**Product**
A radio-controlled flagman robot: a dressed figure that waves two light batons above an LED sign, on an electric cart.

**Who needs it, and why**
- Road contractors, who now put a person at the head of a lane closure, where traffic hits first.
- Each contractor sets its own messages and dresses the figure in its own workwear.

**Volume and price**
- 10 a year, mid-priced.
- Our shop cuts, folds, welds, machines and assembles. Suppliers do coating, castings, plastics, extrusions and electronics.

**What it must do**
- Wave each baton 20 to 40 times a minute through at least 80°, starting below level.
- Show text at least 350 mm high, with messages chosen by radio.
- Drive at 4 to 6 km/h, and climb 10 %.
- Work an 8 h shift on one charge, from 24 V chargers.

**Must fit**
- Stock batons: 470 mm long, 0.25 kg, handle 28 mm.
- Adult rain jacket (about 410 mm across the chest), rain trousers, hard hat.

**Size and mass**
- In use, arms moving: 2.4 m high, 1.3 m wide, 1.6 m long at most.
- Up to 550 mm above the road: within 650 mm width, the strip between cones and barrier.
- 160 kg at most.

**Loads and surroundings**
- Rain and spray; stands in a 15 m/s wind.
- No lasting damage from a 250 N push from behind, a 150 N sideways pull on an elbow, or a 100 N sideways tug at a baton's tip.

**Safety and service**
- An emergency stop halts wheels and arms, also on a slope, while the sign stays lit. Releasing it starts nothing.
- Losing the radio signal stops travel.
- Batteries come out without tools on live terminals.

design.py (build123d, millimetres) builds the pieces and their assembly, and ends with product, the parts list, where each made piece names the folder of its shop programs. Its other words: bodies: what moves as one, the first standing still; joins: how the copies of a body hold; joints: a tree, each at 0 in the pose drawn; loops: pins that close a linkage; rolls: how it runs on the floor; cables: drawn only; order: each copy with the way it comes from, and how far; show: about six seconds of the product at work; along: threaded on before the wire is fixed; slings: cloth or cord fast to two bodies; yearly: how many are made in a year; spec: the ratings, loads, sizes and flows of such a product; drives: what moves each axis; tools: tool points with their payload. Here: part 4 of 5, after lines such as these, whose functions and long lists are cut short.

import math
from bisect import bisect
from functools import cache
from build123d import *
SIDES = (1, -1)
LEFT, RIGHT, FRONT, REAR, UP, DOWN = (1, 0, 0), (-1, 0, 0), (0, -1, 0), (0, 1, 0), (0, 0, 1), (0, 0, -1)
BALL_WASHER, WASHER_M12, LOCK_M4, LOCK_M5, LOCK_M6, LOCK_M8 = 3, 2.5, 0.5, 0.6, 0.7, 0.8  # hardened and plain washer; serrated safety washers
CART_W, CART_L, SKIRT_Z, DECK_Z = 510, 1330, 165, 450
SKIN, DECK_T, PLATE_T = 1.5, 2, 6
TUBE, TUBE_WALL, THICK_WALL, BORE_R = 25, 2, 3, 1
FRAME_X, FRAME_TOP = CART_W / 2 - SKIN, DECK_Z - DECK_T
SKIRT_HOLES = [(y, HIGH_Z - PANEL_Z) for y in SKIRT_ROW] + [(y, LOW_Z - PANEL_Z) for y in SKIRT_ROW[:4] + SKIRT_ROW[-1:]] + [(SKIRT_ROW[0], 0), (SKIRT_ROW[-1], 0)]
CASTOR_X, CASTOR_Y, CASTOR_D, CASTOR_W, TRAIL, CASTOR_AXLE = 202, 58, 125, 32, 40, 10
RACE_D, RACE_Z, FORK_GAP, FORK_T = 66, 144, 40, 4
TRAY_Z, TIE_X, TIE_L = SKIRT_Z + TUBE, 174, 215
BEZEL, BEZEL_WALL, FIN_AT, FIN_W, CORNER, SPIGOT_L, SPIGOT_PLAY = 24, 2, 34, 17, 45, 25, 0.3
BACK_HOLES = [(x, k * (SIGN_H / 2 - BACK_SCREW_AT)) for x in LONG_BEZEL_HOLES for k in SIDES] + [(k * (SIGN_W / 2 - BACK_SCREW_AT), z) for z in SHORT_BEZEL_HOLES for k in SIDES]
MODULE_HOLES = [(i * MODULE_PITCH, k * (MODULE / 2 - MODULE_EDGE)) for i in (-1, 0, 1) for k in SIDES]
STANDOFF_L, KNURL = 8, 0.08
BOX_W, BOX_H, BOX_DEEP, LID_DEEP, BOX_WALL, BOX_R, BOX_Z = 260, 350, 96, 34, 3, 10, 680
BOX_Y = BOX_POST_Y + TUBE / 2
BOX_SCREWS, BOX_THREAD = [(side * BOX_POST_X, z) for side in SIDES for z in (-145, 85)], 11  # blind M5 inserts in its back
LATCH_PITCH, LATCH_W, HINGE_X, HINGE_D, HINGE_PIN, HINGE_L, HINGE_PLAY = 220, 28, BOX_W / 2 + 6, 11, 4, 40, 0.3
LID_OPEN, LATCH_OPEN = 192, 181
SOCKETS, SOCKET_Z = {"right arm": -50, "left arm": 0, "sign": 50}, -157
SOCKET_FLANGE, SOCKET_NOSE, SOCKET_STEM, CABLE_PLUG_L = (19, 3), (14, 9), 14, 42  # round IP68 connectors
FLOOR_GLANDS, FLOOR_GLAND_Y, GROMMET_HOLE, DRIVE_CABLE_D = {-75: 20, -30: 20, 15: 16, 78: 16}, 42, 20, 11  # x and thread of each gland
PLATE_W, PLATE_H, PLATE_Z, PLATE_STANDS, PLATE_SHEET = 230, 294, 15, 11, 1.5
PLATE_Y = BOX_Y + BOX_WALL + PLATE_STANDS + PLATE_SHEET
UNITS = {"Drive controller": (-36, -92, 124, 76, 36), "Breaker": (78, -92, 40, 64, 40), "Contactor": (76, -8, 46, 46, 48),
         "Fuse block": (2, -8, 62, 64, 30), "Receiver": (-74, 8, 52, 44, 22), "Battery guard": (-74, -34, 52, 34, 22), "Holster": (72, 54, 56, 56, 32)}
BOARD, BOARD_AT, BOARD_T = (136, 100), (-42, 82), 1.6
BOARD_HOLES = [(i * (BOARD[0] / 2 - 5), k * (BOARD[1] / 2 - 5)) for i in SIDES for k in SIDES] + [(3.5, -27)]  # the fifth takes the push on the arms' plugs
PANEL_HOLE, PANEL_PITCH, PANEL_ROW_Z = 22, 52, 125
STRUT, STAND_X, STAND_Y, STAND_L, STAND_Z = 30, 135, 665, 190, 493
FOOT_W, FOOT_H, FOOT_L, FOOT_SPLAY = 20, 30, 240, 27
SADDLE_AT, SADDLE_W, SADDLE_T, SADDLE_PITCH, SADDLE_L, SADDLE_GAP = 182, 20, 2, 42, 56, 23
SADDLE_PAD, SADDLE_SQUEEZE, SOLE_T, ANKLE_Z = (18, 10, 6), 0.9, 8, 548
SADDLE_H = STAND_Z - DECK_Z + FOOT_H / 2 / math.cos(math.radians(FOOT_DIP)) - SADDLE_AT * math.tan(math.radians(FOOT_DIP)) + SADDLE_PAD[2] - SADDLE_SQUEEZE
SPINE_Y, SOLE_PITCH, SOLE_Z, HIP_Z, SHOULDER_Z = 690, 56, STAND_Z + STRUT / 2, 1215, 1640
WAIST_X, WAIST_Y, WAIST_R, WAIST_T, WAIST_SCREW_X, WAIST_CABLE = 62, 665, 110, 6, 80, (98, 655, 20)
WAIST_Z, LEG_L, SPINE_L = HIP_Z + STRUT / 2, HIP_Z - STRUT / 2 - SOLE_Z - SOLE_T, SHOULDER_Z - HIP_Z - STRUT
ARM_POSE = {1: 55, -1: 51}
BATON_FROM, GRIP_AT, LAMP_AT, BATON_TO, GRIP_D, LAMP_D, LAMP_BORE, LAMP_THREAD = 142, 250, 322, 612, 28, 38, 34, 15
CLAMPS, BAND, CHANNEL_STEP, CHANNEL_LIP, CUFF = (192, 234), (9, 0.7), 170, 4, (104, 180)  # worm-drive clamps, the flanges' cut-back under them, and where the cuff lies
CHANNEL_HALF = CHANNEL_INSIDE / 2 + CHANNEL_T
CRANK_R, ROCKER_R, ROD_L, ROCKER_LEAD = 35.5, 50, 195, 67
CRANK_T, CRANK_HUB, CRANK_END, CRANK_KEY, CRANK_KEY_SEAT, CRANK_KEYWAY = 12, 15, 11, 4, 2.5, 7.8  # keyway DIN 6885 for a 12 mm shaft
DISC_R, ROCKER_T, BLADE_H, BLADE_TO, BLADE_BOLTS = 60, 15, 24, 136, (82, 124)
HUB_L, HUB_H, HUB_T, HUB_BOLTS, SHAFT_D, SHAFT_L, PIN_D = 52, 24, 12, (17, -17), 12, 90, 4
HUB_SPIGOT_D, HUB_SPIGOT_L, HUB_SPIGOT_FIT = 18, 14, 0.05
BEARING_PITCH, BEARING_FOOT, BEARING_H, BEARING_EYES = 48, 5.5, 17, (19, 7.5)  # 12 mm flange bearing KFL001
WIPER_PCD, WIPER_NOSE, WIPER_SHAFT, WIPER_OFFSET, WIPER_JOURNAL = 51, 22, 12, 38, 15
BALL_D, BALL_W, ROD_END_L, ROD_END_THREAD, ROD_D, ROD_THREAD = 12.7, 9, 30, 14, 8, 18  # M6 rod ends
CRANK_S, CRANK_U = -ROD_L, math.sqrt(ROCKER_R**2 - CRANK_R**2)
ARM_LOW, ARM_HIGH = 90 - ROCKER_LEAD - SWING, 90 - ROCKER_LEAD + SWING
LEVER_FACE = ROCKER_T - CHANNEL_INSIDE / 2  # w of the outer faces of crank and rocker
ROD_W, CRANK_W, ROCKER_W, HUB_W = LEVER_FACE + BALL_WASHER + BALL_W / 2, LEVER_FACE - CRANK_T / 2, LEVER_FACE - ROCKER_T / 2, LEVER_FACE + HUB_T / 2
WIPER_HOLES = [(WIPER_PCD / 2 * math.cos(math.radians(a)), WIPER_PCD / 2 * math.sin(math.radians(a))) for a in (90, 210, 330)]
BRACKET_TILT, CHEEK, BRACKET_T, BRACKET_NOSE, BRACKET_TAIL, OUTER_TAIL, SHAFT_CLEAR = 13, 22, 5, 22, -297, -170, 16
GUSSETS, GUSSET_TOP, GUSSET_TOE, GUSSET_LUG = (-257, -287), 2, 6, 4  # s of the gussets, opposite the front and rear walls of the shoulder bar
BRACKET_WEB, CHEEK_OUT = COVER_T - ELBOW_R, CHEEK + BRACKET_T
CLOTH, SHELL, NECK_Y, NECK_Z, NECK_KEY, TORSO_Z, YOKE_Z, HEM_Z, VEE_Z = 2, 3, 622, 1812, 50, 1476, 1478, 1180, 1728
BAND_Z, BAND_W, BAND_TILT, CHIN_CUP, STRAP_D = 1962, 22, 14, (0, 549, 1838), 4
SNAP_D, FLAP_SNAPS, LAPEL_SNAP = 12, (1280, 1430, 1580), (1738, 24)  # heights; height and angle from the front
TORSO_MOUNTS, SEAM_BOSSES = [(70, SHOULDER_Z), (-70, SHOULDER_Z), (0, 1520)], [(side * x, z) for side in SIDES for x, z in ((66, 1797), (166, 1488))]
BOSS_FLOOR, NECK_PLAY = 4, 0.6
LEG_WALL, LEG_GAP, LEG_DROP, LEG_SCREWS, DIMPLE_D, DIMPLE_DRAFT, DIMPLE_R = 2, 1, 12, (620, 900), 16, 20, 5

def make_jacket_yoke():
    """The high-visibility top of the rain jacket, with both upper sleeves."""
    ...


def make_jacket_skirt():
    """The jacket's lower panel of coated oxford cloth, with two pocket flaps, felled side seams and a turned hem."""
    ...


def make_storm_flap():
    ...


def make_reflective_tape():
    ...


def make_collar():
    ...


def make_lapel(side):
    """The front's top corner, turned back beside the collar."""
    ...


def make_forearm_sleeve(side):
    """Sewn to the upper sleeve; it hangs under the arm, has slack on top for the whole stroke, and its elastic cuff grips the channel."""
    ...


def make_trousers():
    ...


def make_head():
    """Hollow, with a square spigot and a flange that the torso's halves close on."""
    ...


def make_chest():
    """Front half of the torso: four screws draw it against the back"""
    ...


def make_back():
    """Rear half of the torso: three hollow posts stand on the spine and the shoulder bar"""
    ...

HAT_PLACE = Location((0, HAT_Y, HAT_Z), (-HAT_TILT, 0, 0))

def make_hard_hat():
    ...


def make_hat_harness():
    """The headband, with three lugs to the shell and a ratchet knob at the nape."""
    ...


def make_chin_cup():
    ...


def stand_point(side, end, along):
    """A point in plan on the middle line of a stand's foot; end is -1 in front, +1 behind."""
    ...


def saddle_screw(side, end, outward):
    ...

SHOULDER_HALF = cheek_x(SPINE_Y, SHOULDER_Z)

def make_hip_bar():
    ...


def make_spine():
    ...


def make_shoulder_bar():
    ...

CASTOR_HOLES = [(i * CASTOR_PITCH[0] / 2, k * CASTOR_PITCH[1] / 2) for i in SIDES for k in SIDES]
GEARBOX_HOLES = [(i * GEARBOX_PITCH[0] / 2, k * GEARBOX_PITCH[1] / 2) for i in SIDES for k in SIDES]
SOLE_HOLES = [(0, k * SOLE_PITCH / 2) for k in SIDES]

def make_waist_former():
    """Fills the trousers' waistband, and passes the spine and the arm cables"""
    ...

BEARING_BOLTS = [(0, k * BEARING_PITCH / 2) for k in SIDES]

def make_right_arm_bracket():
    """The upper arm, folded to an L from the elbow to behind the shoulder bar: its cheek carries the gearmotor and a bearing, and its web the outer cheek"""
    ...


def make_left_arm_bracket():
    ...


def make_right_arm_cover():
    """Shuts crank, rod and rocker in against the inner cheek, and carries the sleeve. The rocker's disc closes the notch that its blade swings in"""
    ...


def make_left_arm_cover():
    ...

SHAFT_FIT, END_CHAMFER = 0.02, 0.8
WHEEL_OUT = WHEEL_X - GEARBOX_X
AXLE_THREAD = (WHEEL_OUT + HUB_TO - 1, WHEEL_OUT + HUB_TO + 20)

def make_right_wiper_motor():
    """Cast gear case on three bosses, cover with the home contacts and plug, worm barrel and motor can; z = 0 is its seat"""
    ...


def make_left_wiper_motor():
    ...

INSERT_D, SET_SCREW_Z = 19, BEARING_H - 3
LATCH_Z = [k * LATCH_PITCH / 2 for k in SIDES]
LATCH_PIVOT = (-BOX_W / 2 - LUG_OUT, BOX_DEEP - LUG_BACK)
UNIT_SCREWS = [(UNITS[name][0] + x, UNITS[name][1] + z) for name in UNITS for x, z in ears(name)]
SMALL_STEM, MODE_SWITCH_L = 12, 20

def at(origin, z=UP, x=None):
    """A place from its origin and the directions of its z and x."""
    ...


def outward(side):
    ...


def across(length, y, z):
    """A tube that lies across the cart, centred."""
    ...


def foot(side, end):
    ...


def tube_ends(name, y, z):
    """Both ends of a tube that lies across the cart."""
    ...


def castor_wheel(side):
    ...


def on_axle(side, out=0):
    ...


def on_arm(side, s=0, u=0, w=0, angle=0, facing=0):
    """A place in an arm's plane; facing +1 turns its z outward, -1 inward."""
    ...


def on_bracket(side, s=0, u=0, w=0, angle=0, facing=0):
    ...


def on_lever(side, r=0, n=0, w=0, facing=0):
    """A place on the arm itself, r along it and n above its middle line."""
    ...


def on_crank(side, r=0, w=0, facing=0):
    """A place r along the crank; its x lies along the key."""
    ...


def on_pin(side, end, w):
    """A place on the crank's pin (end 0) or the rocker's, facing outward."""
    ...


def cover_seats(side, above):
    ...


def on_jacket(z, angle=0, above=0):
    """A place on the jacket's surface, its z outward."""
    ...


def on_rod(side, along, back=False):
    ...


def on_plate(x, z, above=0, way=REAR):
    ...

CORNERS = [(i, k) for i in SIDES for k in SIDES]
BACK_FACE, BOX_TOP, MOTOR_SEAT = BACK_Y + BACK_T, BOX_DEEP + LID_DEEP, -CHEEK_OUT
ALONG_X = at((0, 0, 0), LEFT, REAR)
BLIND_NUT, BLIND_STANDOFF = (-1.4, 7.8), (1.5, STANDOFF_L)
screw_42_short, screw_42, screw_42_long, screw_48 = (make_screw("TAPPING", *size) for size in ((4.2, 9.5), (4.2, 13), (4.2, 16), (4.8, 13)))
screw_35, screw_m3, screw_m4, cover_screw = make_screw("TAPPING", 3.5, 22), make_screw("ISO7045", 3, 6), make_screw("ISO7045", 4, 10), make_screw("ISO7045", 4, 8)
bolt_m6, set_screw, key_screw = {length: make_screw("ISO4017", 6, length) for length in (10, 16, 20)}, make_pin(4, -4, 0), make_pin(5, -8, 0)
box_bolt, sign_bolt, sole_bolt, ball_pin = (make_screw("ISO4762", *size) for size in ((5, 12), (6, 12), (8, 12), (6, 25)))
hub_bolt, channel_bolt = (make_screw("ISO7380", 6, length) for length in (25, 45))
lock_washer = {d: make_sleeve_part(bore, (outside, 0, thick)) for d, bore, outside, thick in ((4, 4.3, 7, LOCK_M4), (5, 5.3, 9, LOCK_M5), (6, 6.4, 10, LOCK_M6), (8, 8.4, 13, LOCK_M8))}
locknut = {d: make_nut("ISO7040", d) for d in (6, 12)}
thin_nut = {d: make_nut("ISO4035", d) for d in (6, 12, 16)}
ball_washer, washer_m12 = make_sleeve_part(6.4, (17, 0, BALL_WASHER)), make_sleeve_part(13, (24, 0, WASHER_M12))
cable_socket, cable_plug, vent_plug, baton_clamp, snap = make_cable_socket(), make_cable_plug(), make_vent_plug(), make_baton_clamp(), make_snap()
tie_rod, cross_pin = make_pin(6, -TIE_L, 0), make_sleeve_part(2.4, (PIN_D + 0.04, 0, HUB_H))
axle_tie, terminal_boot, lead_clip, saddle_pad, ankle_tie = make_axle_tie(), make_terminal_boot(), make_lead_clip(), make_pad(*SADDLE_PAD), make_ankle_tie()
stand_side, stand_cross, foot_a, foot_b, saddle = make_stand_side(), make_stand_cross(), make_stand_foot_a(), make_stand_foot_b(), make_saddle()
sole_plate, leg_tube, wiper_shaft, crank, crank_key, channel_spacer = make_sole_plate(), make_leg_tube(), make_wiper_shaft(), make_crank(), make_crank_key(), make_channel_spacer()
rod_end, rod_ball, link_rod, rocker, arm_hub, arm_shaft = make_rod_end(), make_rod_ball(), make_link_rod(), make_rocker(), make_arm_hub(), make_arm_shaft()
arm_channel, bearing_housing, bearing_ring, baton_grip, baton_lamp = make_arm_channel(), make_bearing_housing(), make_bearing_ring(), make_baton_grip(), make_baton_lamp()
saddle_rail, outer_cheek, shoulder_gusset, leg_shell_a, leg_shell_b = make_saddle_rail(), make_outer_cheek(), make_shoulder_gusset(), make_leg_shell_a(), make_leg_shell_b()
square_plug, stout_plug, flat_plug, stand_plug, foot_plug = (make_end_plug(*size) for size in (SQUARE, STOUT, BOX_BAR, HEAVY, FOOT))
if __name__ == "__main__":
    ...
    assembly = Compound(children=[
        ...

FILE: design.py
        *[across(2 * STAND_X + STRUT, STAND_Y + end * (STAND_L - STRUT) / 2, STAND_Z) * stand_cross for end in SIDES],  # Stand cross
        *[at((side * STAND_X, STAND_Y - STAND_L / 2 + STRUT, STAND_Z), REAR, RIGHT) * stand_side for side in SIDES],  # Stand side
        *[foot(side, -side) * foot_a for side in SIDES],  # Stand foot A
        *[foot(side, side) * foot_b for side in SIDES],  # Stand foot B
        *[place * stand_plug for end in SIDES for place in tube_ends("Stand cross", STAND_Y + end * (STAND_L - STRUT) / 2, STAND_Z)],  # Stand plug
        *[foot(side, end) * Pos(0, 0, FOOT_L) * foot_plug for side, end in CORNERS],  # Foot plug
        *[Location((*stand_point(side, end, SADDLE_AT), DECK_Z), (0, 0, -side * end * FOOT_SPLAY)) * saddle for side, end in CORNERS],  # Saddle
        *[Location((*stand_point(side, end, SADDLE_AT), DECK_Z + SADDLE_H - SADDLE_PAD[2]), (0, 0, -side * end * FOOT_SPLAY)) * saddle_pad for side, end in CORNERS],  # Saddle pad
        *[Location((*saddle_screw(side, end, way), DECK_Z + SADDLE_T)) * screw_48 for side, end in CORNERS for way in SIDES],  # Saddle screw
        *[Location((side * STAND_X, SPINE_Y, SOLE_Z)) * sole_plate for side in SIDES],  # Sole plate
        *[at((side * STAND_X, SPINE_Y + y, SOLE_Z - THICK_WALL), DOWN) * lock_washer[8] for side in SIDES for _, y in SOLE_HOLES],  # Sole washer
        *[at((side * STAND_X, SPINE_Y + y, SOLE_Z - THICK_WALL - LOCK_M8), DOWN) * sole_bolt for side in SIDES for _, y in SOLE_HOLES],  # Sole bolt
        *[Location((side * STAND_X, SPINE_Y, SOLE_Z + SOLE_T)) * leg_tube for side in SIDES],  # Leg tube
        *[at((side * STAND_X, SPINE_Y, ANKLE_Z), (0, 0, side), outward(side)) * ankle_tie for side in SIDES],  # Ankle tie
        across(2 * STAND_X + STRUT, SPINE_Y, HIP_Z) * make_hip_bar(),  # Hip bar-1
        Location((0, SPINE_Y, WAIST_Z)) * make_spine(),  # Spine-1
        across(2 * SHOULDER_HALF, SPINE_Y, SHOULDER_Z) * make_shoulder_bar(),  # Shoulder bar-1
        Location((0, WAIST_Y, WAIST_Z)) * make_waist_former(),  # Waist former-1
        *[Location((side * WAIST_SCREW_X, SPINE_Y, WAIST_Z + WAIST_T)) * screw_48 for side in SIDES],  # Waist screw

        on_bracket(1) * make_left_arm_bracket(),  # Left arm bracket-1
        on_bracket(-1) * make_right_arm_bracket(),  # Right arm bracket-1
        *[on_bracket(side, w=CHEEK + BRACKET_T / 2) * outer_cheek for side in SIDES],  # Outer cheek
        *[on_bracket(side, s) * at((0, 0, 0), outward(-side), REAR) * shoulder_gusset for side in SIDES for s in GUSSETS],  # Shoulder gusset
        on_arm(1, CRANK_S, CRANK_U, MOTOR_SEAT, facing=1) * make_left_wiper_motor(),  # Left wiper motor-1
        on_arm(-1, CRANK_S, CRANK_U, MOTOR_SEAT, facing=1) * make_right_wiper_motor(),  # Right wiper motor-1
        on_crank(1, 0, MOTOR_SEAT, 1) * wiper_shaft,  # Left wiper shaft-1
        on_crank(-1, 0, MOTOR_SEAT, 1) * wiper_shaft,  # Right wiper shaft-1
        *[on_arm(side, CRANK_S + s, CRANK_U + u, -CHEEK, facing=1) * lock_washer[6] for side in SIDES for s, u in WIPER_HOLES],  # Wiper washer
        *[on_arm(side, CRANK_S + s, CRANK_U + u, LOCK_M6 - CHEEK, facing=1) * bolt_m6[16] for side in SIDES for s, u in WIPER_HOLES],  # Wiper bolt
        *[on_crank(side, 0, CRANK_W) * crank for side in SIDES],  # Crank
        *[on_crank(side, 0, CRANK_W) * Pos(WIPER_SHAFT / 2 - CRANK_KEY_SEAT, 0) * crank_key for side in SIDES],  # Crank key
        *[on_crank(side, 0, CRANK_W) * Pos(WIPER_SHAFT / 2 - CRANK_KEY_SEAT + CRANK_KEY + 8, 0) * ALONG_X * key_screw for side in SIDES],  # Key screw
        *[on_pin(side, end, LEVER_FACE) * ball_washer for side in SIDES for end in (0, 1)],  # Ball washer
        *[on_pin(side, end, ROD_W + BALL_W / 2) * lock_washer[6] for side in SIDES for end in (0, 1)],  # Pin washer
        *[on_pin(side, 0, ROD_W + BALL_W / 2 + LOCK_M6) * ball_pin for side in SIDES],  # Crank pin
        *[on_pin(side, 1, ROD_W + BALL_W / 2 + LOCK_M6) * ball_pin for side in SIDES],  # Rocker pin
        *[on_rod(side, end * ROD_L, end) * rod_ball for side in SIDES for end in (0, 1)],  # Rod ball
        *[on_rod(side, end * ROD_L, end) * rod_end for side in SIDES for end in (0, 1)],  # Rod end
        *[on_rod(side, end * ROD_L, end) * Pos(ROD_END_L, 0) * ALONG_X * thin_nut[6] for side in SIDES for end in (0, 1)],  # Rod nut
        *[on_rod(side, ROD_L / 2) * ALONG_X * link_rod for side in SIDES],  # Link rod
        *[on_lever(side, w=ROCKER_W) * rocker for side in SIDES],  # Rocker
        *[on_lever(side, w=HUB_W, facing=-1) * arm_hub for side in SIDES],  # Arm hub
        *[on_lever(side, r, 0, LEVER_FACE + HUB_T, 1) * lock_washer[6] for side in SIDES for r in HUB_BOLTS],  # Hub washer
        *[on_lever(side, r, 0, LEVER_FACE + HUB_T + LOCK_M6, 1) * hub_bolt for side in SIDES for r in HUB_BOLTS],  # Hub bolt
        *[on_lever(side) * arm_channel for side in SIDES],  # Arm channel
        *[on_lever(side, r, 0, LEVER_FACE, 1) * channel_spacer for side in SIDES for r in BLADE_BOLTS],  # Channel spacer
        *[on_lever(side, r, 0, CHANNEL_HALF, 1) * channel_bolt for side in SIDES for r in BLADE_BOLTS],  # Channel bolt
        *[on_lever(side, r, 0, -CHANNEL_HALF, -1) * locknut[6] for side in SIDES for r in BLADE_BOLTS],  # Channel nut
        *[on_lever(side, facing=1) * arm_shaft for side in SIDES],  # Arm shaft
        *[on_lever(side, w=HUB_W) * at((0, -HUB_H / 2, 0), REAR) * cross_pin for side in SIDES],  # Cross pin
        *[on_bracket(side, w=k * CHEEK_OUT, angle=90, facing=k) * bearing_housing for side, k in CORNERS],  # Bearing housing
        *[on_lever(side, w=k * CHEEK_OUT, facing=k) * bearing_ring for side, k in CORNERS],  # Bearing ring
        *[on_lever(side, w=k * CHEEK_OUT, facing=k) * at((0, (SHAFT_D - SHAFT_FIT) / 2 + 4, SET_SCREW_Z), REAR) * set_screw for side, k in CORNERS],  # Set screw
        *[on_bracket(side, s, u, k * CHEEK, facing=-k) * bolt_m6[20] for side, k in CORNERS for s, u in BEARING_BOLTS],  # Bearing bolt
        *[on_bracket(side, s, u, k * (CHEEK_OUT + BEARING_FOOT), facing=k) * locknut[6] for side, k in CORNERS for s, u in BEARING_BOLTS],  # Bearing nut
        *[on_lever(side) * baton_grip for side in SIDES],  # Baton grip
        *[on_lever(side) * baton_lamp for side in SIDES],  # Baton lamp
        *[on_lever(side, r) * baton_clamp for side in SIDES for r in CLAMPS],  # Baton clamp
        on_bracket(1) * make_left_arm_cover(),  # Left arm cover-1
        on_bracket(-1) * make_right_arm_cover(),  # Right arm cover-1
        *[seat * lock_washer[4] for side in SIDES for seat in cover_seats(side, 0)],  # Cover washer
        *[seat * cover_screw for side in SIDES for seat in cover_seats(side, LOCK_M4)],  # Cover screw

        *[Location((side * STAND_X, SPINE_Y, 0), (0, 0, 90 - 90 * side)) * leg_shell_a for side in SIDES],  # Leg shell A
        *[Location((side * STAND_X, SPINE_Y, 0), (0, 0, 90 + 90 * side)) * leg_shell_b for side in SIDES],  # Leg shell B
        *[at((side * STAND_X, SPINE_Y + end * (STRUT / 2 + LEG_WALL), z), (0, end, 0)) * screw_42_short for end, side in CORNERS for z in LEG_SCREWS],  # Leg screw
        Location() * make_back(),  # Back-1
        Location() * make_chest(),  # Chest-1
        *[at((x, SPINE_Y + STRUT / 2 + BOSS_FLOOR, z), REAR) * screw_48 for x, z in TORSO_MOUNTS],  # Torso screw
        *[at((x, NECK_Y - BOSS_FLOOR, z), FRONT) * screw_42 for x, z in SEAM_BOSSES],  # Seam screw
        Location() * make_head(),  # Head-1
        Location() * make_trousers(),  # Trousers-1
        Location() * make_jacket_yoke(),  # Jacket yoke-1
        Location() * make_jacket_skirt(),  # Jacket skirt-1
        Location() * make_storm_flap(),  # Storm flap-1
        *[place * snap for place in [on_jacket(z, above=3) for z in FLAP_SNAPS] + [on_jacket(LAPEL_SNAP[0], side * LAPEL_SNAP[1], above=3) for side in SIDES]],  # Snap
        Location() * make_reflective_tape(),  # Reflective tape-1
        Location() * make_collar(),  # Collar-1
        Location() * make_lapel(1),  # Left lapel-1
        Location() * make_lapel(-1),  # Right lapel-1
        Location() * make_forearm_sleeve(1),  # Left sleeve-1
        Location() * make_forearm_sleeve(-1),  # Right sleeve-1
        HAT_PLACE * make_hard_hat(),  # Hard hat-1
        Location() * make_hat_harness(),  # Hat harness-1
        Location(CHIN_CUP, (-25, 0, 0)) * make_chin_cup(),  # Chin cup-1
    ])


# ---------------------------------------------------------------- Product

YELLOW, ZINC, STEEL = "#f7b500 paint", "zinc steel", "mild steel S235"
HI_VIS, OXFORD = "#b8e62e plastic", "#43383f plastic"


def made(finish, material, *names):
    return {name: {"folder": name.lower().replace(" ", "_"), "material": material, "finish": finish} for name in names}


def standard(size, *names):
    return {name: {"bought": size} for name in names}


def bought(what, finish, material, grams, *threads):
    return {"bought": what, "finish": finish, "material": material, "grams": grams, **({"threads": list(threads)} if threads else {})}


def thread(male, d, pitch, start, end):
    return {"male": male, "d": d, "pitch": pitch, "from": start, "to": end}


CASTOR_UNIT, WHEEL_UNIT, BATON_UNIT = "swivel castor 125 mm, polyurethane, 150 kg, with brake", "drive wheel 3.00-4 with keyed hub", "LED traffic baton 470 mm with its own cells"
DRIVE_UNIT, WIPER_UNIT = "worm gear motor 24 V 250 W 32:1 90 rpm with spring-applied brake, {} hand", "wiper gear motor 24 V 3.5 A 55:1 30 rpm 9 Nm with keyed shaft and home contact, {} hand"
JACKET_UNIT, HAT_UNIT, MODULE_UNIT = "high-visibility rain jacket", "hard hat with ratchet harness and chin strap", "outdoor LED module 16 x 16 dots, 25 mm pitch, red and green, 5 V 12 W"
BOX_UNIT, BATTERY_CONNECTOR = "enclosure IP66 260 x 350 x 130, {}", "pair of two-pole battery connectors, 50 A, 120 A peak, for 10 mm2"
HANDSET_UNIT = "radio transmitter 447 MHz, six channels, with its own cells and holster"
PANEL_THREAD = thread(True, PANEL_HOLE, 1.5, (0, 0, 0), (0, 0, -16))
STEM_THREAD = thread(True, 12, 1.5, (0, 0, 0), (0, 0, -SMALL_STEM))
NOSE_THREAD = thread(True, SOCKET_NOSE[0], 1, (0, 0, SOCKET_FLANGE[1] + SOCKET_NOSE[1]), (0, 0, SOCKET_FLANGE[1]))
SOCKET_POLES = {"Arm": "3 poles, 13 A", "Sign": "4 poles, 5 A"}
RING_THREAD = thread(False, SOCKET_NOSE[0], 1, (0, 0, 0), (0, 0, SOCKET_NOSE[1]))

PIECES = {
    **made(YELLOW, STEEL, "Deck", "Top rail", "Bottom rail", "Cross rail", "Saddle rail", "Front post", "Rear post", "Post", "Slot rail", "Nose rail", "Castor plate", "Motor plate", "Axle tie", "Battery tray",
           "Front panel", "Foot bar", "Sign post", "Sign bar", "Box post", "Box bar", "Side skirt", "Rear panel", "Clamp bar", "Battery cradle", "Ballast shelf", "Ballast plate"),
    **made(ZINC, STEEL, "Stand cross", "Stand side", "Stand foot A", "Stand foot B", "Saddle"),
    **made("grey paint", STEEL, "Sole plate", "Leg tube", "Hip bar", "Spine", "Shoulder bar", "Left arm bracket", "Right arm bracket", "Outer cheek", "Shoulder gusset"),
    **made(ZINC, "structural steel S355", "Crank"),
    **made("stainless steel 303", "stainless steel 303", "Arm shaft", "Link rod", "Channel spacer"),
    **made("aluminium", "aluminium 6061-T6", "Arm hub", "Rocker"),
    **made("aluminium", "aluminium 5052-H32", "Arm channel"),
    **made("#23211d paint", "aluminium 6063-T6", "Long bezel", "Left bezel", "Right bezel"),  # cut from a sign supplier's stock section
    **made("#23211d paint", "aluminium 5052-H32", "Sign back"),
    **made("black plastic", "PA12", "Sign corner", "Left arm cover", "Right arm cover"),
    **made("#f0c49a paint", "PA12", "Head", "Chest", "Back"),
    **made("black plastic", "ABS", "Waist former"),
    **made("#f0c49a plastic", "ABS", "Leg shell A", "Leg shell B"),
    **made(ZINC, "galvanised steel DX51D", "Electrical plate"),
    **made("green plastic", "FR4", "Relay board"),
    **standard("TAPPING 3.5x22", "Connector screw"),
    **standard("TAPPING 4.2x9.5", "Skirt screw", "Rear screw", "Unit screw", "Leg screw", "Holder screw", "Clip screw"),
    **standard("TAPPING 4.2x13", "Plate screw", "Seam screw"),
    **standard("TAPPING 4.2x16", "Back screw"),
    **standard("TAPPING 4.8x13", "Saddle screw", "Waist screw", "Torso screw"),
    **standard("ISO7045 M3x6", "Board screw", "Card screw"),
    **standard("ISO7045 M4x8", "Cover screw"),
    **standard("ISO7045 M4x10", "Module screw"),
    **standard("ISO4026 M4x4", "Set screw"),
    **standard("ISO4026 M5x8", "Key screw"),
    **standard("ISO4762 M5x12", "Box screw"),
    **standard("ISO7380 M6x25", "Hub bolt"),
    **standard("ISO7380 M6x45", "Channel bolt"),
    **standard("ISO4017 M6x10", "Cradle bolt"),
    **standard("ISO4017 M6x16", "Wiper bolt"),
    **standard("ISO4017 M6x20", "Bearing bolt"),
    **standard("ISO4762 M6x25", "Crank pin", "Rocker pin"),  # class 12.9, tightened to 14 N m
    **standard("ISO4762 M6x12", "Sign bolt"),
    **standard("ISO4017 M8x12", "Castor bolt"),
    **standard("ISO4017 M8x20", "Drive bolt"),
    **standard("ISO4017 M8x25", "Ballast bolt"),
    **standard("ISO4762 M8x12", "Sole bolt"),
    **standard(f"ROD M6x{TIE_L}", "Tie rod"),
    **standard("ISO7040 M6", "Channel nut", "Bearing nut", "Tie nut"),
    **standard("ISO7040 M12", "Wheel nut"),
    **standard("ISO4035 M6", "Rod nut", "Cradle nut"),
    **standard("ISO4035 M12x1.5", "Small gland nut", "Sensor nut", "Socket nut", "Switch nut", "Vent nut", "Antenna nut"),
    **standard("ISO4035 M16x1.5", "Large gland nut"),
    **standard("ORING 13x2", "Sensor O-ring"),
    **standard("ISO7089 M12", "Wheel washer"),
    **standard("STANDOFF M3x8", "Board standoff"),
    **standard("GLAND M12", "Small gland"),
    **standard("GLAND M16", "Large gland"),
    "Cross pin": bought("spring pin ISO 8752 4 x 24", "blackened steel", "spring steel", 1.5),
    **{f"{name} washer": bought(f"serrated safety washer M{d}", "blackened steel", "spring steel", grams)
       for name, d, grams in (("Cover", 4, 0.1), ("Box", 5, 0.2), ("Sign", 6, 0.25), ("Wiper", 6, 0.25), ("Hub", 6, 0.25), ("Pin", 6, 0.25), ("Cradle", 6, 0.25),
                              ("Drive", 8, 0.5), ("Castor", 8, 0.5), ("Sole", 8, 0.5), ("Ballast", 8, 0.5))},
    "Ball washer": bought("hardened washer DIN 6340 6.4 x 17 x 3", "blackened steel", "steel C45", 4.6),
    "Crank key": bought("parallel key DIN 6885 B 4 x 4 x 12", "steel", "steel C45", 1.5),
    "Drive gland": bought("cable gland M20 for 6 to 12 mm", "black plastic", "PA6", 10, thread(True, 20, 1.5, (0, 0, 0), (0, 0, -8))),
    "Drive gland nut": bought("gland nut M20 x 1.5", "black plastic", "PA6", 2, thread(False, 20, 1.5, (0, 0, 0), (0, 0, 6))),
    "Vent plug": bought("breather and drain plug M12 with membrane and seal", "black plastic", "PA6", 3, thread(True, 12, 1.5, (0, 0, 0), (0, 0, -10))),
    **{f"{name} socket": bought(f"keyed panel socket IP68, {poles}", "black plastic", "PA6", 8, STEM_THREAD, NOSE_THREAD) for name, poles in SOCKET_POLES.items()},
    **{f"{name} plug": bought(f"keyed cable plug IP68 with cord grip, {poles}", "black plastic", "PA6", 12, RING_THREAD) for name, poles in SOCKET_POLES.items()},
    "Battery socket": bought(BATTERY_CONNECTOR, "red plastic", "PC", 40),
    "Battery plug": bought(BATTERY_CONNECTOR, "red plastic", "PC", 40),
    "Clinch nut": bought("blind self-clinching nut M6, knurled", ZINC, "steel C45", 3, thread(False, 6, 1, *[(0, 0, z) for z in BLIND_NUT])),
    "Sign standoff": bought("blind self-clinching standoff M3 x 8, knurled", ZINC, "steel C45", 0.6, thread(False, 3, 0.5, *[(0, 0, z) for z in BLIND_STANDOFF[::-1]])),
    "Sign gasket": bought("self-adhesive EPDM foam tape 6 x 3", "black rubber", "foam", 6),
    "Module sealant": bought("polyurethane sealant", "black rubber", "rubber", 25),
    "Battery pad": bought("self-adhesive EPDM foam strip 18 x 6", "black rubber", "foam", 6),
    "Saddle pad": bought("self-adhesive rubber pad 18 x 10 x 6", "black rubber", "rubber EPDM", 1.3),
    "Terminal boot": bought("rubber boot for a 16 mm post", "black rubber", "rubber EPDM", 4),
    "Lead clip": bought("rubber-lined P-clip 6 mm", ZINC, STEEL, 4),
    "Ankle tie": bought("cable tie 4.8 x 200", "black plastic", "PA6", 1) | {"flexible": True},
    "Battery fuse": bought("bolt-down fuse 80 A 32 V in a covered holder", "black plastic", "PBT-GF30 V0", 45),
    "Grommet": bought("rubber grommet for a 20 mm hole", "black rubber", "rubber EPDM", 2),
    "Square plug": bought("ribbed tube insert 25 x 25 x 2", "#f7b500 plastic", "LDPE", 3),
    "Stout plug": bought("ribbed tube insert 25 x 25 x 3", "#f7b500 plastic", "LDPE", 2.5),
    "Hole plug": bought("ribbed blanking plug for a 12 mm hole", "#f7b500 plastic", "LDPE", 0.3),
    "Flat plug": bought("ribbed tube insert 25 x 12", "#f7b500 plastic", "LDPE", 2),
    "Stand plug": bought("ribbed tube insert 30 x 30", "grey plastic", "LDPE", 4),
    "Foot plug": bought("ribbed tube insert 20 x 30", "dark grey plastic", "LDPE", 3),
    "Castor top": bought(CASTOR_UNIT, ZINC, STEEL, 380),
    "Castor fork": bought(CASTOR_UNIT, "#8fbf45 paint", STEEL, 450),
    "Castor core": bought(CASTOR_UNIT, "#c9c2a8 plastic", "PA6", 240),
    "Castor tread": bought(CASTOR_UNIT, "#c8403a plastic", "TPU", 200),
    **{f"{hand} drive": bought(DRIVE_UNIT.format(hand.lower()), "black paint", "aluminium A380", 5200, *[thread(False, 8, 1.25, (x, y, 0), (x, y, -16)) for x, y in GEARBOX_HOLES])
       for hand in ("Left", "Right")},
    **{f"{hand} drive shaft": bought(DRIVE_UNIT.format(hand.lower()), "steel", "steel C45", 400, thread(True, 12, 1.75, (0, 0, AXLE_THREAD[1]), (0, 0, AXLE_THREAD[0])))
       for hand in ("Left", "Right")},
    "Wheel key": bought("parallel key DIN 6885 A 5 x 5 x 30", "steel", "steel C45", 6),
    "Rim": bought(WHEEL_UNIT, "#f0621c paint", STEEL, 900),
    "Tyre": bought(WHEEL_UNIT, "black rubber", "rubber NR", 1200),
    "Battery": bought("sealed deep-cycle lead-acid battery 12 V 50 Ah", "dark grey plastic", "ABS", 14500),
    "Control box": bought(BOX_UNIT.format("base"), "#cfcdc4 plastic", "ASA", 700, *[thread(False, 5, 0.8, (x, 0, z), (x, BOX_THREAD, z)) for x, z in BOX_SCREWS]),
    "Box lid": bought(BOX_UNIT.format("lid with seal"), "#cfcdc4 plastic", "ASA", 460),
    "Lid seal": bought(BOX_UNIT.format("lid with seal"), "black rubber", "rubber EPDM", 7),
    "Latch": bought(BOX_UNIT.format("latch"), "#bdbbb2 plastic", "PA6", 6),
    "Hinge pin": bought("headed knurled pin 4 x 40", "stainless steel 304", "stainless steel 304", 4),
    "Drive controller": bought("two-channel DC motor controller 24 V 2 x 40 A with current limit, stall cut-back, fused brake outputs, radio inputs, a charger inhibit input, and a 24 V enable input without which bridges and brake outputs are off", "aluminium", "aluminium 6063-T6", 420),
    "Breaker": bought("circuit breaker 63 A 48 V DC", "black plastic", "PBT-GF30 V0", 130),
    "Contactor": bought("DC contactor 100 A, coil 24 V with suppressor, with a normally open auxiliary contact", "dark grey plastic", "PBT-GF30 V0", 270),
    "Fuse block": bought("blade fuse block with negative bus and through terminals, fuses 10 A, 5 A and 3 A", "black plastic", "PBT-GF30 V0", 90),
    "Battery guard": bought("low-voltage disconnect 24 V 10 A, off after 60 s under 23 V, on at 25.6 V or at power-up, 2 mA", "dark grey plastic", "PBT-GF30 V0", 50),
    "Receiver": bought("radio receiver 447 MHz 5 V, six channels, with antenna socket", "blue plastic", "ABS", 45),
    "Antenna": bought("flat antenna 447 MHz with seal and lead", "black plastic", "ASA", 35, STEM_THREAD),
    "Transmitter": bought(HANDSET_UNIT, "orange plastic", "ABS", 120),
    "Holster": bought(HANDSET_UNIT, "black plastic", "ABS", 25),
    "Mode switch": bought("sealed key switch M12, two poles, three positions, 24 V 0.5 A", "black plastic", "PA6", 18, STEM_THREAD),
    "Stop button": bought("latching emergency stop button 22 mm, 24 V 6 A", "red plastic", "PA6", 45, PANEL_THREAD),
    "Start button": bought("guarded momentary push button 22 mm, normally open, 24 V 6 A", "green plastic", "PA6", 30, PANEL_THREAD),
    "Key switch": bought("key switch 22 mm, 24 V 10 A", "chrome", "zinc", 60, PANEL_THREAD),
    "Charging socket": bought("three-pin charging socket 22 mm, 24 V 10 A, with drive inhibit pin and cap", "black plastic", "PA6", 30, PANEL_THREAD),
    "Ring nut": bought("panel nut M22 x 1.5", "black plastic", "PA6", 3, thread(False, PANEL_HOLE, 1.5, (0, 0, 0), (0, 0, 6))),
    "Module frame": bought(MODULE_UNIT, "#1d1d19 plastic", "PC", 950, *[thread(False, 4, 0.7, (x, y, FIN_AT), (x, y, FIN_AT - 12)) for x, y in MODULE_HOLES]),
    "Module board": bought(MODULE_UNIT, "#9fd04a plastic", "PC", 650),
    "Message card": bought("LED sign message card 5 V 2 W with RS-485 input", "green plastic", "FR4", 45),
    "Sign converter": bought("DC-DC converter 24 V to 5 V 10 A", "aluminium", "aluminium A380", 180),
    "Light sensor": bought("daylight sensor 5 V for LED signs", "#27304f plastic", "ASA", 50, thread(True, 12, 1.5, (0, 0, 0), (0, 0, -BEZEL - 9))),
    **{f"{hand} wiper motor": bought(WIPER_UNIT.format(hand.lower()), "dark grey paint", "aluminium A380", 1200, *[thread(False, 6, 1, (x, k * y, 0), (x, k * y, -13)) for x, y in WIPER_HOLES])
       for hand, k in (("Left", -1), ("Right", 1))},
    **{f"{hand} wiper shaft": bought(WIPER_UNIT.format(hand.lower()), "steel", "steel C45", 100) for hand in ("Left", "Right")},
    "Bearing housing": bought("flange ball bearing KFL001, 12 mm, sealed", "zinc", "zinc", 55),
    "Bearing ring": bought("flange ball bearing KFL001, 12 mm, sealed", "steel", "bearing steel 100Cr6", 22, thread(False, 4, 0.7, (0, INSERT_D / 2, SET_SCREW_Z), (0, SHAFT_D / 2, SET_SCREW_Z))),
    "Rod end": bought("rod end M6 female, bore 6", ZINC, "steel C45", 20, thread(False, 6, 1, (ROD_END_L, 0, 0), (ROD_END_L - ROD_END_THREAD, 0, 0))),
    "Rod ball": bought("rod end M6 female, bore 6", "steel", "bearing steel 100Cr6", 5),
    "Baton clamp": bought("worm-drive hose clip 32-50, band 9", "stainless steel 304", "stainless steel 304", 18),
    "Baton grip": bought(BATON_UNIT, "#1e2028 plastic", "ABS", 170, thread(True, LAMP_BORE, 2, (LAMP_AT + LAMP_THREAD, 0, 0), (LAMP_AT, 0, 0))),
    "Baton lamp": bought(BATON_UNIT, "#ff4258 plastic", "PC", 80, thread(False, LAMP_BORE, 2, (LAMP_AT, 0, 0), (LAMP_AT + LAMP_THREAD, 0, 0))),
    "Trousers": bought("rain trousers with elastic waist", "#4d3a3f plastic", "fabric", 380),
    "Jacket yoke": bought(JACKET_UNIT, HI_VIS, "fabric", 260),
    "Jacket skirt": bought(JACKET_UNIT, OXFORD, "fabric", 180),
    "Storm flap": bought(JACKET_UNIT, HI_VIS, "fabric", 30),
    "Snap": bought(JACKET_UNIT, "#34383c plastic", "acetal (POM)", 0.4),
    "Reflective tape": bought(JACKET_UNIT, "#b4b8b4 plastic", "fabric", 8),
    "Collar": bought(JACKET_UNIT, "#34383c plastic", "fabric", 25),
    **{f"{hand} lapel": bought(JACKET_UNIT, HI_VIS, "fabric", 3) for hand in ("Left", "Right")},
    "Left sleeve": bought(JACKET_UNIT, OXFORD, "fabric", 45),
    "Right sleeve": bought(JACKET_UNIT, OXFORD, "fabric", 45),
    "Hard hat": bought(HAT_UNIT, "white plastic", "ABS", 280),
    "Hat harness": bought(HAT_UNIT, "grey plastic", "TPE", 60),
    "Chin cup": bought(HAT_UNIT, "#4fa83c plastic", "TPE", 5),
}


def copies(name, *numbers):
    return [f"{name}-{k}" for k in numbers]


def first(name, count):
    return copies(name, *range(1, count + 1))


def share(name, side, count=1):
    """The copies of a piece that belong to one side."""
    return copies(name, *range(1, count + 1)) if side > 0 else copies(name, *range(count + 1, 2 * count + 1))


def one(name, side):
    return share(name, side)[0]


def each_of(side, *names):
    return [one(name, side) for name in names]


def spot(place, point=(0, 0, 0)):
    return tuple((place * Pos(*point)).position)


def way_of(place, direction=UP):
    return tuple((place * Pos(*direction)).position - place.position)


HAND = {1: "Left", -1: "Right"}
BODIES, JOINTS, LOOPS, DRIVES = {"frame": ["Deck-1"]}, [], [], []
for side, hand in HAND.items():
    name, axis, crank_ball, rocker_ball = hand.lower(), way_of(on_arm(side)), *share("Rod ball", side, 2)
    crank_washers, rocker_washers = zip(share("Ball washer", side, 2), share("Pin washer", side, 2))
    BODIES |= {
        f"{name} wheel": [f"{hand} drive shaft-1", *each_of(side, "Wheel key", "Rim", "Tyre", "Wheel washer", "Wheel nut")],
        f"{name} castor": each_of(side, "Castor fork"),
        f"{name} castor wheel": each_of(side, "Castor core", "Castor tread"),
        f"{name} crank": [f"{hand} wiper shaft-1", crank_ball, *each_of(side, "Crank", "Crank key", "Key screw", "Crank pin"), *crank_washers],
        f"{name} rod": [one("Link rod", side), *share("Rod end", side, 2), *share("Rod nut", side, 2)],
        f"{name} arm": [rocker_ball, *each_of(side, "Arm hub", "Arm channel", "Arm shaft", "Cross pin", "Rocker", "Rocker pin", "Baton grip", "Baton lamp"), *rocker_washers,
                        *[c for piece in ("Hub bolt", "Hub washer", "Channel bolt", "Channel spacer", "Channel nut", "Bearing ring", "Set screw", "Baton clamp") for c in share(piece, side, 2)]],
    }
    JOINTS += [
        {"name": f"{name} crank", "type": "hinge", "on": "frame", "moves": f"{name} crank", "at": spot(on_crank(side, 0, CRANK_W)), "axis": axis},
        {"name": f"{name} rod", "type": "hinge", "on": f"{name} crank", "moves": f"{name} rod", "at": spot(on_rod(side, 0)), "axis": axis},
        {"name": f"{name} arm", "type": "hinge", "on": "frame", "moves": f"{name} arm", "at": spot(on_arm(side)), "axis": axis,
         "range": [ARM_LOW - ARM_POSE[side], ARM_HIGH - ARM_POSE[side]]},
        {"name": f"{name} wheel", "type": "hinge", "on": "frame", "moves": f"{name} wheel", "at": spot(on_axle(side, WHEEL_OUT)), "axis": LEFT},
        {"name": f"{name} swivel", "type": "hinge", "on": "frame", "moves": f"{name} castor", "at": (side * CASTOR_X, CASTOR_Y, RACE_Z), "axis": UP},
        {"name": f"{name} castor wheel", "type": "hinge", "on": f"{name} castor", "moves": f"{name} castor wheel", "at": spot(castor_wheel(side)), "axis": way_of(castor_wheel(side))},
    ]
    LOOPS += [{"between": [f"{name} rod", f"{name} arm"], "at": spot(on_rod(side, ROD_L)), "axis": axis}]
    DRIVES += [{"joint": f"{name} crank", "by": [f"{hand} wiper motor-1", f"{hand} wiper shaft-1"], "rated": 9, "peak": 25, "speed": 180, "brake": False},
               {"joint": f"{name} wheel", "by": [f"{hand} drive-1", f"{hand} drive shaft-1"], "rated": 18, "peak": 45, "speed": 540, "brake": True}]

LATCHES = {f"{name} latch": (f"Latch-{k}", z) for k, (name, z) in enumerate(zip(("upper", "lower"), LATCH_Z), 1)}
LID_DEVICES = ["Charging socket-1", "Key switch-1", "Stop button-1", "Start button-1"]
BODIES |= {"lid": ["Box lid-1", "Lid seal-1", *LID_DEVICES, *first("Ring nut", len(LID_DEVICES))]} | {name: [copy] for name, (copy, _) in LATCHES.items()}

JOINTS += [{"name": name, "type": "hinge", "on": "frame", "moves": name, "at": (LATCH_PIVOT[0], BOX_Y + LATCH_PIVOT[1], BOX_Z + z), "axis": UP, "range": [0, LATCH_OPEN], "holds_by": [copy, "Box lid-1"]}
           for name, (copy, z) in LATCHES.items()]
JOINTS += [{"name": "lid", "type": "hinge", "on": "frame", "moves": "lid", "at": (HINGE_X, BOX_Y + BOX_DEEP, BOX_Z), "axis": DOWN, "range": [0, LID_OPEN],
            "after": {name: 90 for name in LATCHES}, "holds_by": ["Latch-1", "Box lid-1"]}]


def joined(how, piece, *others):
    return [[piece, other, how] for other in others]


BEZEL_COPIES = [*first("Long bezel", 2), "Left bezel-1", "Right bezel-1"]
# MIG welds: fillets round the tubes' ends, stitches under the deck and behind the front panels; a foot bar's stitches lie right over those of the cross rail beneath it
JOINS = [*joined("weld", "Deck-1", *first("Top rail", 2), *first("Cross rail", 5), *first("Saddle rail", 2), *first("Foot bar", 2)),
         *joined("weld", "Battery tray-1", *copies("Cross rail", 6, 7)),
         *joined("weld", "Ballast shelf-1", *first("Bottom rail", 2)),
         *joined("weld", "Spine-1", "Hip bar-1", "Shoulder bar-1"),
         *joined("press", "Sign back-1", *first("Clinch nut", 4), *first("Sign standoff", 6)),
         *joined("press", "Electrical plate-1", *first("Board standoff", len(BOARD_HOLES))),
         *joined("press", "Control box-1", *first("Hinge pin", 4)),
         *joined("glue", "Sign gasket-1", *BEZEL_COPIES),
         *joined("glue", "Module sealant-1", *BEZEL_COPIES, *first("Module frame", 2)),
         *joined("glue", "Battery pad-1", "Clamp bar-1"),
         *[[battery, "Battery cradle-1", "rests"] for battery in first("Battery", 2)],  # between the tray's lips, pressed down by the padded bar and its tie rods
         *[[f"Saddle pad-{k}", f"Saddle-{k}", "glue"] for k in range(1, 5)],
         *joined("clamp", "Trousers-1", "Waist former-1"),  # the elastic waistband grips it, and nothing screws it shut
         *joined("rests", "Hat harness-1", "Head-1"),  # its ratchet band grips the head, and the chin strap, drawn among the cables, ties it down
         *joined("rests", "Jacket yoke-1", "Chest-1", "Back-1")]
PLUGGED = {"Stout plug": ["Foot bar-1"] * 2 + ["Foot bar-2"] * 2 + first("Sign post", 2), "Square plug": first("Bottom rail", 2) + ["Clamp bar-1"] * 2, "Flat plug": ["Box bar-1"] * 2,
           "Hole plug": [one(post, side) for post in ("Box post", "Sign post") for side, _ in CORNERS],
           "Stand plug": ["Stand cross-1"] * 2 + ["Stand cross-2"] * 2, "Foot plug": ["Stand foot B-1", "Stand foot A-1", "Stand foot A-2", "Stand foot B-2"]}
JOINS += [[f"{plug}-{k}", tube, "press"] for plug, tubes in PLUGGED.items() for k, tube in enumerate(tubes, 1)]
for side, hand in HAND.items():
    posts = [one("Front post", side), *(copies("Post", 3, 5) if side > 0 else copies("Post", 4, 6))]
    JOINS += [*joined("weld", one("Top rail", side), *first("Cross rail", 5), *first("Saddle rail", 2), *posts),
              *joined("weld", one("Rear post", side), one("Top rail", side), "Cross rail-9"),
              *joined("weld", one("Bottom rail", side), *copies("Cross rail", 6, 7, 8), *posts, *each_of(side, "Nose rail", "Castor plate")),
              *joined("weld", one("Slot rail", side), "Cross rail-6", *each_of(side, "Post", "Nose rail", "Castor plate")),
              *joined("weld", one("Post", side), "Cross rail-1"),
              *joined("weld", one("Motor plate", side), *copies("Cross rail", 8, 9), *first("Axle tie", 2)),
              *joined("press", one("Battery", side), *share("Terminal boot", side, 2)),
              *joined("tie", one("Ankle tie", side), one("Leg tube", side)),
              *joined("weld", one("Front panel", side), *each_of(side, "Post", "Front post")),
              *joined("weld", one("Sign post", side), "Foot bar-1", "Sign bar-1"),
              *joined("weld", one("Box post", side), "Foot bar-2", "Box bar-1"),
              *joined("weld", one("Stand side", side), *first("Stand cross", 2)),
              *joined("weld", one("Stand foot A", side), one("Stand cross", -side)),
              *joined("weld", one("Stand foot B", side), one("Stand cross", side)),
              *joined("weld", one("Leg tube", side), one("Sole plate", side), "Hip bar-1"),
              *joined("weld", f"{hand} arm bracket-1", "Shoulder bar-1", one("Outer cheek", side), *share("Shoulder gusset", side, 2)),
              *joined("press", one("Cross pin", side), *each_of(side, "Arm hub", "Arm shaft")),
              *joined("clamp", one("Baton grip", side), *share("Baton clamp", side, 2)),
              *joined("clamp", one("Arm channel", side), *share("Baton clamp", side, 2)),
              *joined("sew", f"{hand} sleeve-1", "Jacket yoke-1"),
              *joined("clamp", f"{hand} sleeve-1", one("Arm channel", side))]  # an elastic cuff


def put(pieces, way=None, travel=40):
    step = {"put": [pieces] if isinstance(pieces, str) else pieces}
    return step | {"from": tuple(way), "travel": travel} if way else step


def group(name, *steps):
    return {"group": name, "steps": list(steps)}


def minus(way):
    return tuple(-v for v in way)


def arm_steps(side):
    """Gearmotor, bearings, arm, crank, rod and cover of one side."""
    hand, out = HAND[side], way_of(on_arm(side, facing=1))
    inward, along, above, rod = minus(out), way_of(on_lever(side), LEFT), way_of(on_lever(side), REAR), way_of(on_rod(side, 0), LEFT)
    housings, rings_, bolts, nuts = share("Bearing housing", side, 2), share("Bearing ring", side, 2), share("Bearing bolt", side, 4), share("Bearing nut", side, 4)
    up, key = way_of(on_arm(side), REAR), way_of(on_crank(side), LEFT)
    ends, balls, rod_nuts = share("Rod end", side, 2), share("Rod ball", side, 2), share("Rod nut", side, 2)
    steps = [put([f"{hand} wiper motor-1", f"{hand} wiper shaft-1"], inward, 40), put(share("Wiper washer", side, 3), out, 5), put(share("Wiper bolt", side, 3), out, 18),
             put(one("Crank key", side), key, 8), put(one("Crank", side), out, 16), put(one("Key screw", side), key, 10)]
    for k, way in enumerate((out, inward)):
        steps += [{"put": bolts[2 * k : 2 * k + 2], "path": [tuple(Vector(way) * -22), way_of(on_bracket(side), (100, 0, 0))]},
                  put([housings[k], rings_[k]], way, 20), put(nuts[2 * k : 2 * k + 2], way, 12)]
    return steps + [
        group(f"{hand} arm", put(one("Rocker", side)), put(one("Arm hub", side), out, HUB_SPIGOT_L + 2), put(share("Hub washer", side, 2), out, 5), put(share("Hub bolt", side, 2), out, 27),
              put(one("Arm channel", side), above, 35), put(share("Channel spacer", side, 2), minus(above), 30),
              put(share("Channel bolt", side, 2), out, 47), put(share("Channel nut", side, 2), inward, 12)),
        put(f"@{hand} arm", along, 140), put(one("Arm shaft", side), out, SHAFT_L + 2), put(one("Cross pin", side), above, 30),
        *[put(screw, way_of(on_lever(side, facing=k), REAR), 6) for screw, k in zip(share("Set screw", side, 2), SIDES)],
        put(share("Ball washer", side, 2), out, 5),
        group(f"{hand} rod", put(one("Link rod", side)), put(rod_nuts[0], minus(rod), 18), put(rod_nuts[1], rod, 18),
              put([ends[0], balls[0]], minus(rod), 14), put([ends[1], balls[1]], rod, 14)),
        put(f"@{hand} rod", up, 60), put(share("Pin washer", side, 2), out, 5), put(each_of(side, "Crank pin", "Rocker pin"), out, 27),
        put(f"{hand} arm cover-1", out, 70), put(share("Cover washer", side, 3), out, 5), put(share("Cover screw", side, 3), out, 10),
    ]


def drive_steps(side):
    """A castor, and a gearmotor that rises through its plate's keyhole and takes its wheel."""
    hand, out = HAND[side], outward(side)
    return [put(each_of(side, "Castor top", "Castor fork", "Castor core", "Castor tread"), DOWN),
            put(share("Castor washer", side, 4), DOWN, 5),
            *[{"put": [bolt], "path": [(0, 0, -13), (2 * x, 2 * y, 0)]} for bolt, (x, y) in zip(share("Castor bolt", side, 4), CASTOR_HOLES)],
            {"put": [f"{hand} drive-1", f"{hand} drive shaft-1"], "path": [(-side * (PLATE_T + 3), 0, 0), (0, 0, -200)]},
            put(share("Drive washer", side, 4), out, 5), put(share("Drive bolt", side, 4), out, 22), put(one("Wheel key", side), (0, side, 0), 10), put(each_of(side, "Rim", "Tyre"), out, 130),
            put(one("Wheel washer", side), out, 22), put(one("Wheel nut", side), out, 20)]


JACKET_PIECES = [f"{name}-1" for name, piece in PIECES.items() if piece.get("bought") == JACKET_UNIT and name != "Snap"]
ORDER = [
    put("Deck-1"), put(first("Top rail", 2), DOWN), put(first("Cross rail", 5) + first("Saddle rail", 2), DOWN),
    put(first("Front post", 2) + first("Rear post", 2) + first("Post", 6), DOWN),
    put(first("Bottom rail", 2), DOWN), put(copies("Cross rail", 6, 7, 8, 9), DOWN), put(first("Slot rail", 2), DOWN), put(first("Nose rail", 2), DOWN),
    put(first("Castor plate", 2), DOWN), put(first("Motor plate", 2), DOWN, 120), put(first("Axle tie", 2), DOWN, 160), put("Battery tray-1", LEFT, 450), put("Ballast shelf-1", LEFT, 520), put(first("Front panel", 2), FRONT),
    put(first("Foot bar", 2), UP), put(first("Sign post", 2) + first("Box post", 2), UP), put("Sign bar-1", UP), put("Box bar-1", UP),
    *[put(copies("Stout plug", k, k + 2) + [f"Flat plug-{k}"], way, 12) for k, way in ((1, LEFT), (2, RIGHT))],
    put(copies("Stout plug", 5, 6), UP, 12), put(first("Square plug", 2), REAR, 12), put(first("Grommet", 4), UP, 8), *drive_steps(1), *drive_steps(-1),
    put("Ballast plate-1", LEFT, 520), put("Ballast plate-2", LEFT, 520), put(first("Ballast washer", 2), UP, 5), put(first("Ballast bolt", 2), UP, 27),
    # The battery pack is clamped and wired on the bench, slides in from the left, and is plugged in there
    group("pack", put("Battery cradle-1"), put(first("Tie rod", 2), UP, 10), put(first("Cradle nut", 2), UP, TIE_L), put(first("Battery", 2), UP), put(first("Terminal boot", 4), UP, 15),
          group("clamp", put("Clamp bar-1"), put("Battery pad-1", DOWN, 10), put(["Battery fuse-1", "Battery socket-1"], UP), put(first("Holder screw", 2), UP, 12),
                put(first("Connector screw", 2), UP, 24), put("Square plug-3", LEFT, 12), put("Square plug-4", RIGHT, 12)),
          put("@clamp", UP, 50), put(first("Tie nut", 2), UP, 15)),
    put("@pack", LEFT, 450), put(first("Cradle washer", 2), DOWN, 5), put(first("Cradle bolt", 2), DOWN, 12), put("Battery plug-1", REAR, 20),
    put(first("Lead clip", 2), DOWN, 15), put(first("Clip screw", 2), DOWN, 12),
    group("box", put("Control box-1"), put([*first("Arm socket", 2), "Sign socket-1"], FRONT, 16), put(first("Socket nut", 3), REAR, 13),
          put(first("Large gland", 2) + first("Drive gland", 2), DOWN, 10), put(first("Large gland nut", 2) + first("Drive gland nut", 2), UP, 8),
          put("Vent plug-1", LEFT, 16), put("Vent nut-1", RIGHT, 13), put("Antenna-1", UP, 16), put("Antenna nut-1", DOWN, 13)),
    put("@box", REAR, 60), put(first("Box washer", 4), FRONT, 26), put(first("Box screw", 4), FRONT, 37), put(share("Hole plug", 1, 4), FRONT, 8),
    group("electrics", put("Electrical plate-1"), put(first("Board standoff", len(BOARD_HOLES)), FRONT, 10), put([f"{name}-1" for name in UNITS], REAR, 20),
          put(first("Unit screw", len(UNIT_SCREWS)), REAR, 12), put("Relay board-1", REAR, 20), put(first("Board screw", len(BOARD_HOLES)), REAR, 8), put("Transmitter-1", UP, 60)),
    put("@electrics", REAR, 100), put(first("Plate screw", 4), REAR, 15), put("Mode switch-1", LEFT, MODE_SWITCH_L + 2), put("Switch nut-1", RIGHT, MODE_SWITCH_L - 2),
    group("lid", put(["Box lid-1", "Lid seal-1"]), put(LID_DEVICES, REAR), put(first("Ring nut", len(LID_DEVICES)), FRONT, 36)),
    put("@lid", REAR, 30), put(first("Latch", 2), RIGHT, 12), put(first("Hinge pin", 4), UP, 42),
    group("sign", put("Left bezel-1"), put("Sign corner-1", UP, 30), put("Sign corner-2", DOWN, 30), put(first("Long bezel", 2), RIGHT, 30),
          group("sign end", put("Right bezel-1"), put("Sign corner-3", UP, 30), put("Sign corner-4", DOWN, 30)), put("@sign end", RIGHT, 30),
          *[put(each_of(side, "Module frame", "Module board"), FRONT) for side in SIDES], put(first("Module screw", 12), REAR, 12), {"put": ["Module sealant-1"], "in_place": "poured"},
          group("sensor", put("Light sensor-1"), put("Sensor O-ring-1", RIGHT, 36)), put("@sensor", LEFT, 36), put("Sensor nut-1", RIGHT, 11), put("Sign gasket-1", REAR, 10),
          group("sign back", put("Sign back-1"), put(first("Clinch nut", 4), FRONT, 5), put(first("Sign standoff", 6), REAR, 10), put(["Message card-1", "Sign converter-1"], FRONT, 10),
                put(first("Card screw", 6), FRONT, 8), put(["Small gland-1", "Vent plug-2"], REAR, 12), put(["Small gland nut-1", "Vent nut-2"], FRONT, 10)),
          put("@sign back", REAR, 30), put(first("Back screw", len(BACK_HOLES)), REAR, 18)),
    put("@sign", FRONT), put(first("Sign washer", 4), REAR, 26), put(first("Sign bolt", 4), REAR, 37), put(share("Hole plug", -1, 4), REAR, 8),
    group("figure", put("Hip bar-1"), put(first("Leg tube", 2), DOWN), put(first("Sole plate", 2), DOWN), put("Spine-1", UP), put("Shoulder bar-1", UP),
          put("Left arm bracket-1", LEFT), put("Right arm bracket-1", RIGHT),
          *[put(copy, way_of(on_arm(side, facing=1))) for side in SIDES for copy in (*share("Shoulder gusset", side, 2), one("Outer cheek", side))],
          {"put": first("Ankle tie", 2), "in_place": "tied"}, put("Waist former-1", FRONT, 120), put(first("Waist screw", 2), UP, 15),
          put(["Leg shell A-2", "Leg shell B-1"], REAR), put(share("Leg screw", 1, 4), REAR, 60), put(["Leg shell A-1", "Leg shell B-2"], FRONT), put(share("Leg screw", -1, 4), FRONT, 60),
          put("Trousers-1", DOWN, 760),
          group("stand", put(first("Stand side", 2)), put("Stand cross-1", REAR), put("Stand cross-2", FRONT),
                put(["Stand foot A-1", "Stand foot B-2"], FRONT), put(["Stand foot A-2", "Stand foot B-1"], REAR),
                put(copies("Stand plug", 1, 3), LEFT, 12), put(copies("Stand plug", 2, 4), RIGHT, 12),
                *[put(f"Foot plug-{k}", way_of(foot(*corner)), 12) for k, corner in enumerate(CORNERS, 1)]),
          put("@stand", DOWN), put(first("Sole washer", 4), DOWN, 30), put(first("Sole bolt", 4), DOWN, 42), *arm_steps(1), *arm_steps(-1),
          put("Back-1", REAR, 150), put(first("Torso screw", 3), REAR, 70), put("Head-1", FRONT, 90), put("Chest-1", FRONT, 420), put(first("Seam screw", 4), FRONT, 70),
          {"put": JACKET_PIECES, "in_place": "opened"},  # unzipped, and drawn over the arms
          put(first("Snap", len(FLAP_SNAPS) + 2), FRONT, 20),
          *[put(pieces, way_of(on_lever(side), LEFT), 170) for side in SIDES for pieces in (share("Baton clamp", side, 2), each_of(side, "Baton grip", "Baton lamp"))],
          put(["Hard hat-1", "Hat harness-1"], UP, 130), put("Chin cup-1", DOWN, 15)),
    put("@figure", UP, 60), *[step for k in range(1, 5) for step in (group(f"saddle {k}", put(f"Saddle-{k}"), put(f"Saddle pad-{k}", DOWN, 45)), put(f"@saddle {k}", UP, 50))],
    put(first("Saddle screw", 8), UP, 15), put([*first("Arm plug", 2), "Sign plug-1"], FRONT, 12),
    put("Rear panel-1", REAR), put(first("Rear screw", 4), REAR, 12),
    *[step for side in SIDES for step in (put(one("Side skirt", side), outward(side)), put(share("Skirt screw", side, len(SKIRT_HOLES)), outward(side), 12))],
]


def lead(d, colour, *corners, bend=3.6, on_lid=0):
    """A cable along straight runs, with a bend of `bend` diameters' radius at each corner; its first `on_lid` corners move with the lid."""
    points = [Vector(c) for c in corners]
    runs = [(b - a).normalized() for a, b in zip(points, points[1:])]
    marks = [(points[0], runs[0])]
    for corner, coming, going in zip(points[1:], runs, runs[1:]):
        back = max(bend * d * math.tan(math.radians(coming.get_angle(going)) / 2), d)
        marks += [(corner - coming * back, coming), (corner + going * back, going)]
    return {"d": d, "finish": f"{colour} rubber", "through": [["lid" if k < 2 * on_lid - 1 else "frame", tuple(p), tuple(way)] for k, (p, way) in enumerate(marks + [(points[-1], runs[-1])])]}


LOWER, UPPER = -1, 1


def terminal(name, offset, row=LOWER):
    x, z, _, height, depth = UNITS[name]
    return Vector(x + offset, PLATE_Y + depth, BOX_Z + PLATE_Z + z + row * (height / 2 - 9))


def from_below(name, x):
    """The last corners of a cable that rises through a floor gland to the terminal strip."""
    y, strip = BOX_Y + FLOOR_GLAND_Y, terminal(name, 0)
    return (x, y, FRAME_TOP - 70), (x, y, strip.Z - 9)


def jumper(d, colour, start, end, height):
    """A wire in the box: it rises from one terminal to a height above the plate, and drops to the other."""
    a, b, y = Vector(start), Vector(end), PLATE_Y + height
    return lead(d, colour, a, (a.X, y, a.Z), (b.X, y, b.Z), b)


# The relay board's plugs, on the board
BOARD_PLUGS = {"supply": (-54, -34), "left arm": (-18, -41.5), "right arm": (28, -41.5), "radio": (60, 33), "mode": (60, 12), "sign": (-36, 14)}
LEFT_DRIVE_X, RIGHT_DRIVE_X, MINUS_X, PLUS_X = (list(FLOOR_GLANDS)[k] for k in (1, 0, 2, 3))


def board_plug(name, offset=0):
    x, y = BOARD_PLUGS[name]
    return Vector(spot(on_plate(*BOARD_AT, STANDOFF_L - PLATE_SHEET + BOARD_T), (x, y + offset, 12)))


def in_box(x, z, y):
    return Vector(x, BOX_Y + y, BOX_Z + z)


def over_hinge(d, colour, on_lid, drop, y, end):
    """A loom that leaves the lid beside the hinge, hangs in a loop, and comes back to a terminal."""
    last, level = on_lid[-1], BOX_Y + y
    return lead(d, colour, *on_lid, (last.X, last.Y, BOX_Z + drop), (last.X, level, BOX_Z + drop), (last.X, level, BOX_Z + drop + 45), (end.X, level, end.Z), end, on_lid=len(on_lid))


def along_lid(d, start, end):
    """The cores of the lid's loom that run on from one device to the next."""
    return lead(d, "grey", in_box(start[0] + 9, PANEL_ROW_Z, LOOM_Y), in_box(end[0] - 9, PANEL_ROW_Z, LOOM_Y), on_lid=3)


def to_socket(d, colour, start, name, height, aside=0):
    """From a terminal down the box to the back of a socket."""
    x, y, z = SOCKETS[name] + aside, PLATE_Y + height, BOX_Z + SOCKET_Z
    return lead(d, colour, start, (start.X, y, start.Z), (x, y, z + 60), (x, y, z), (x, BOX_Y + SOCKET_STEM, z))


def from_plug(name):
    return [in_box(SOCKETS[name], SOCKET_Z, -SOCKET_FLANGE[1] - CABLE_PLUG_L + out) for out in (12, -20)]
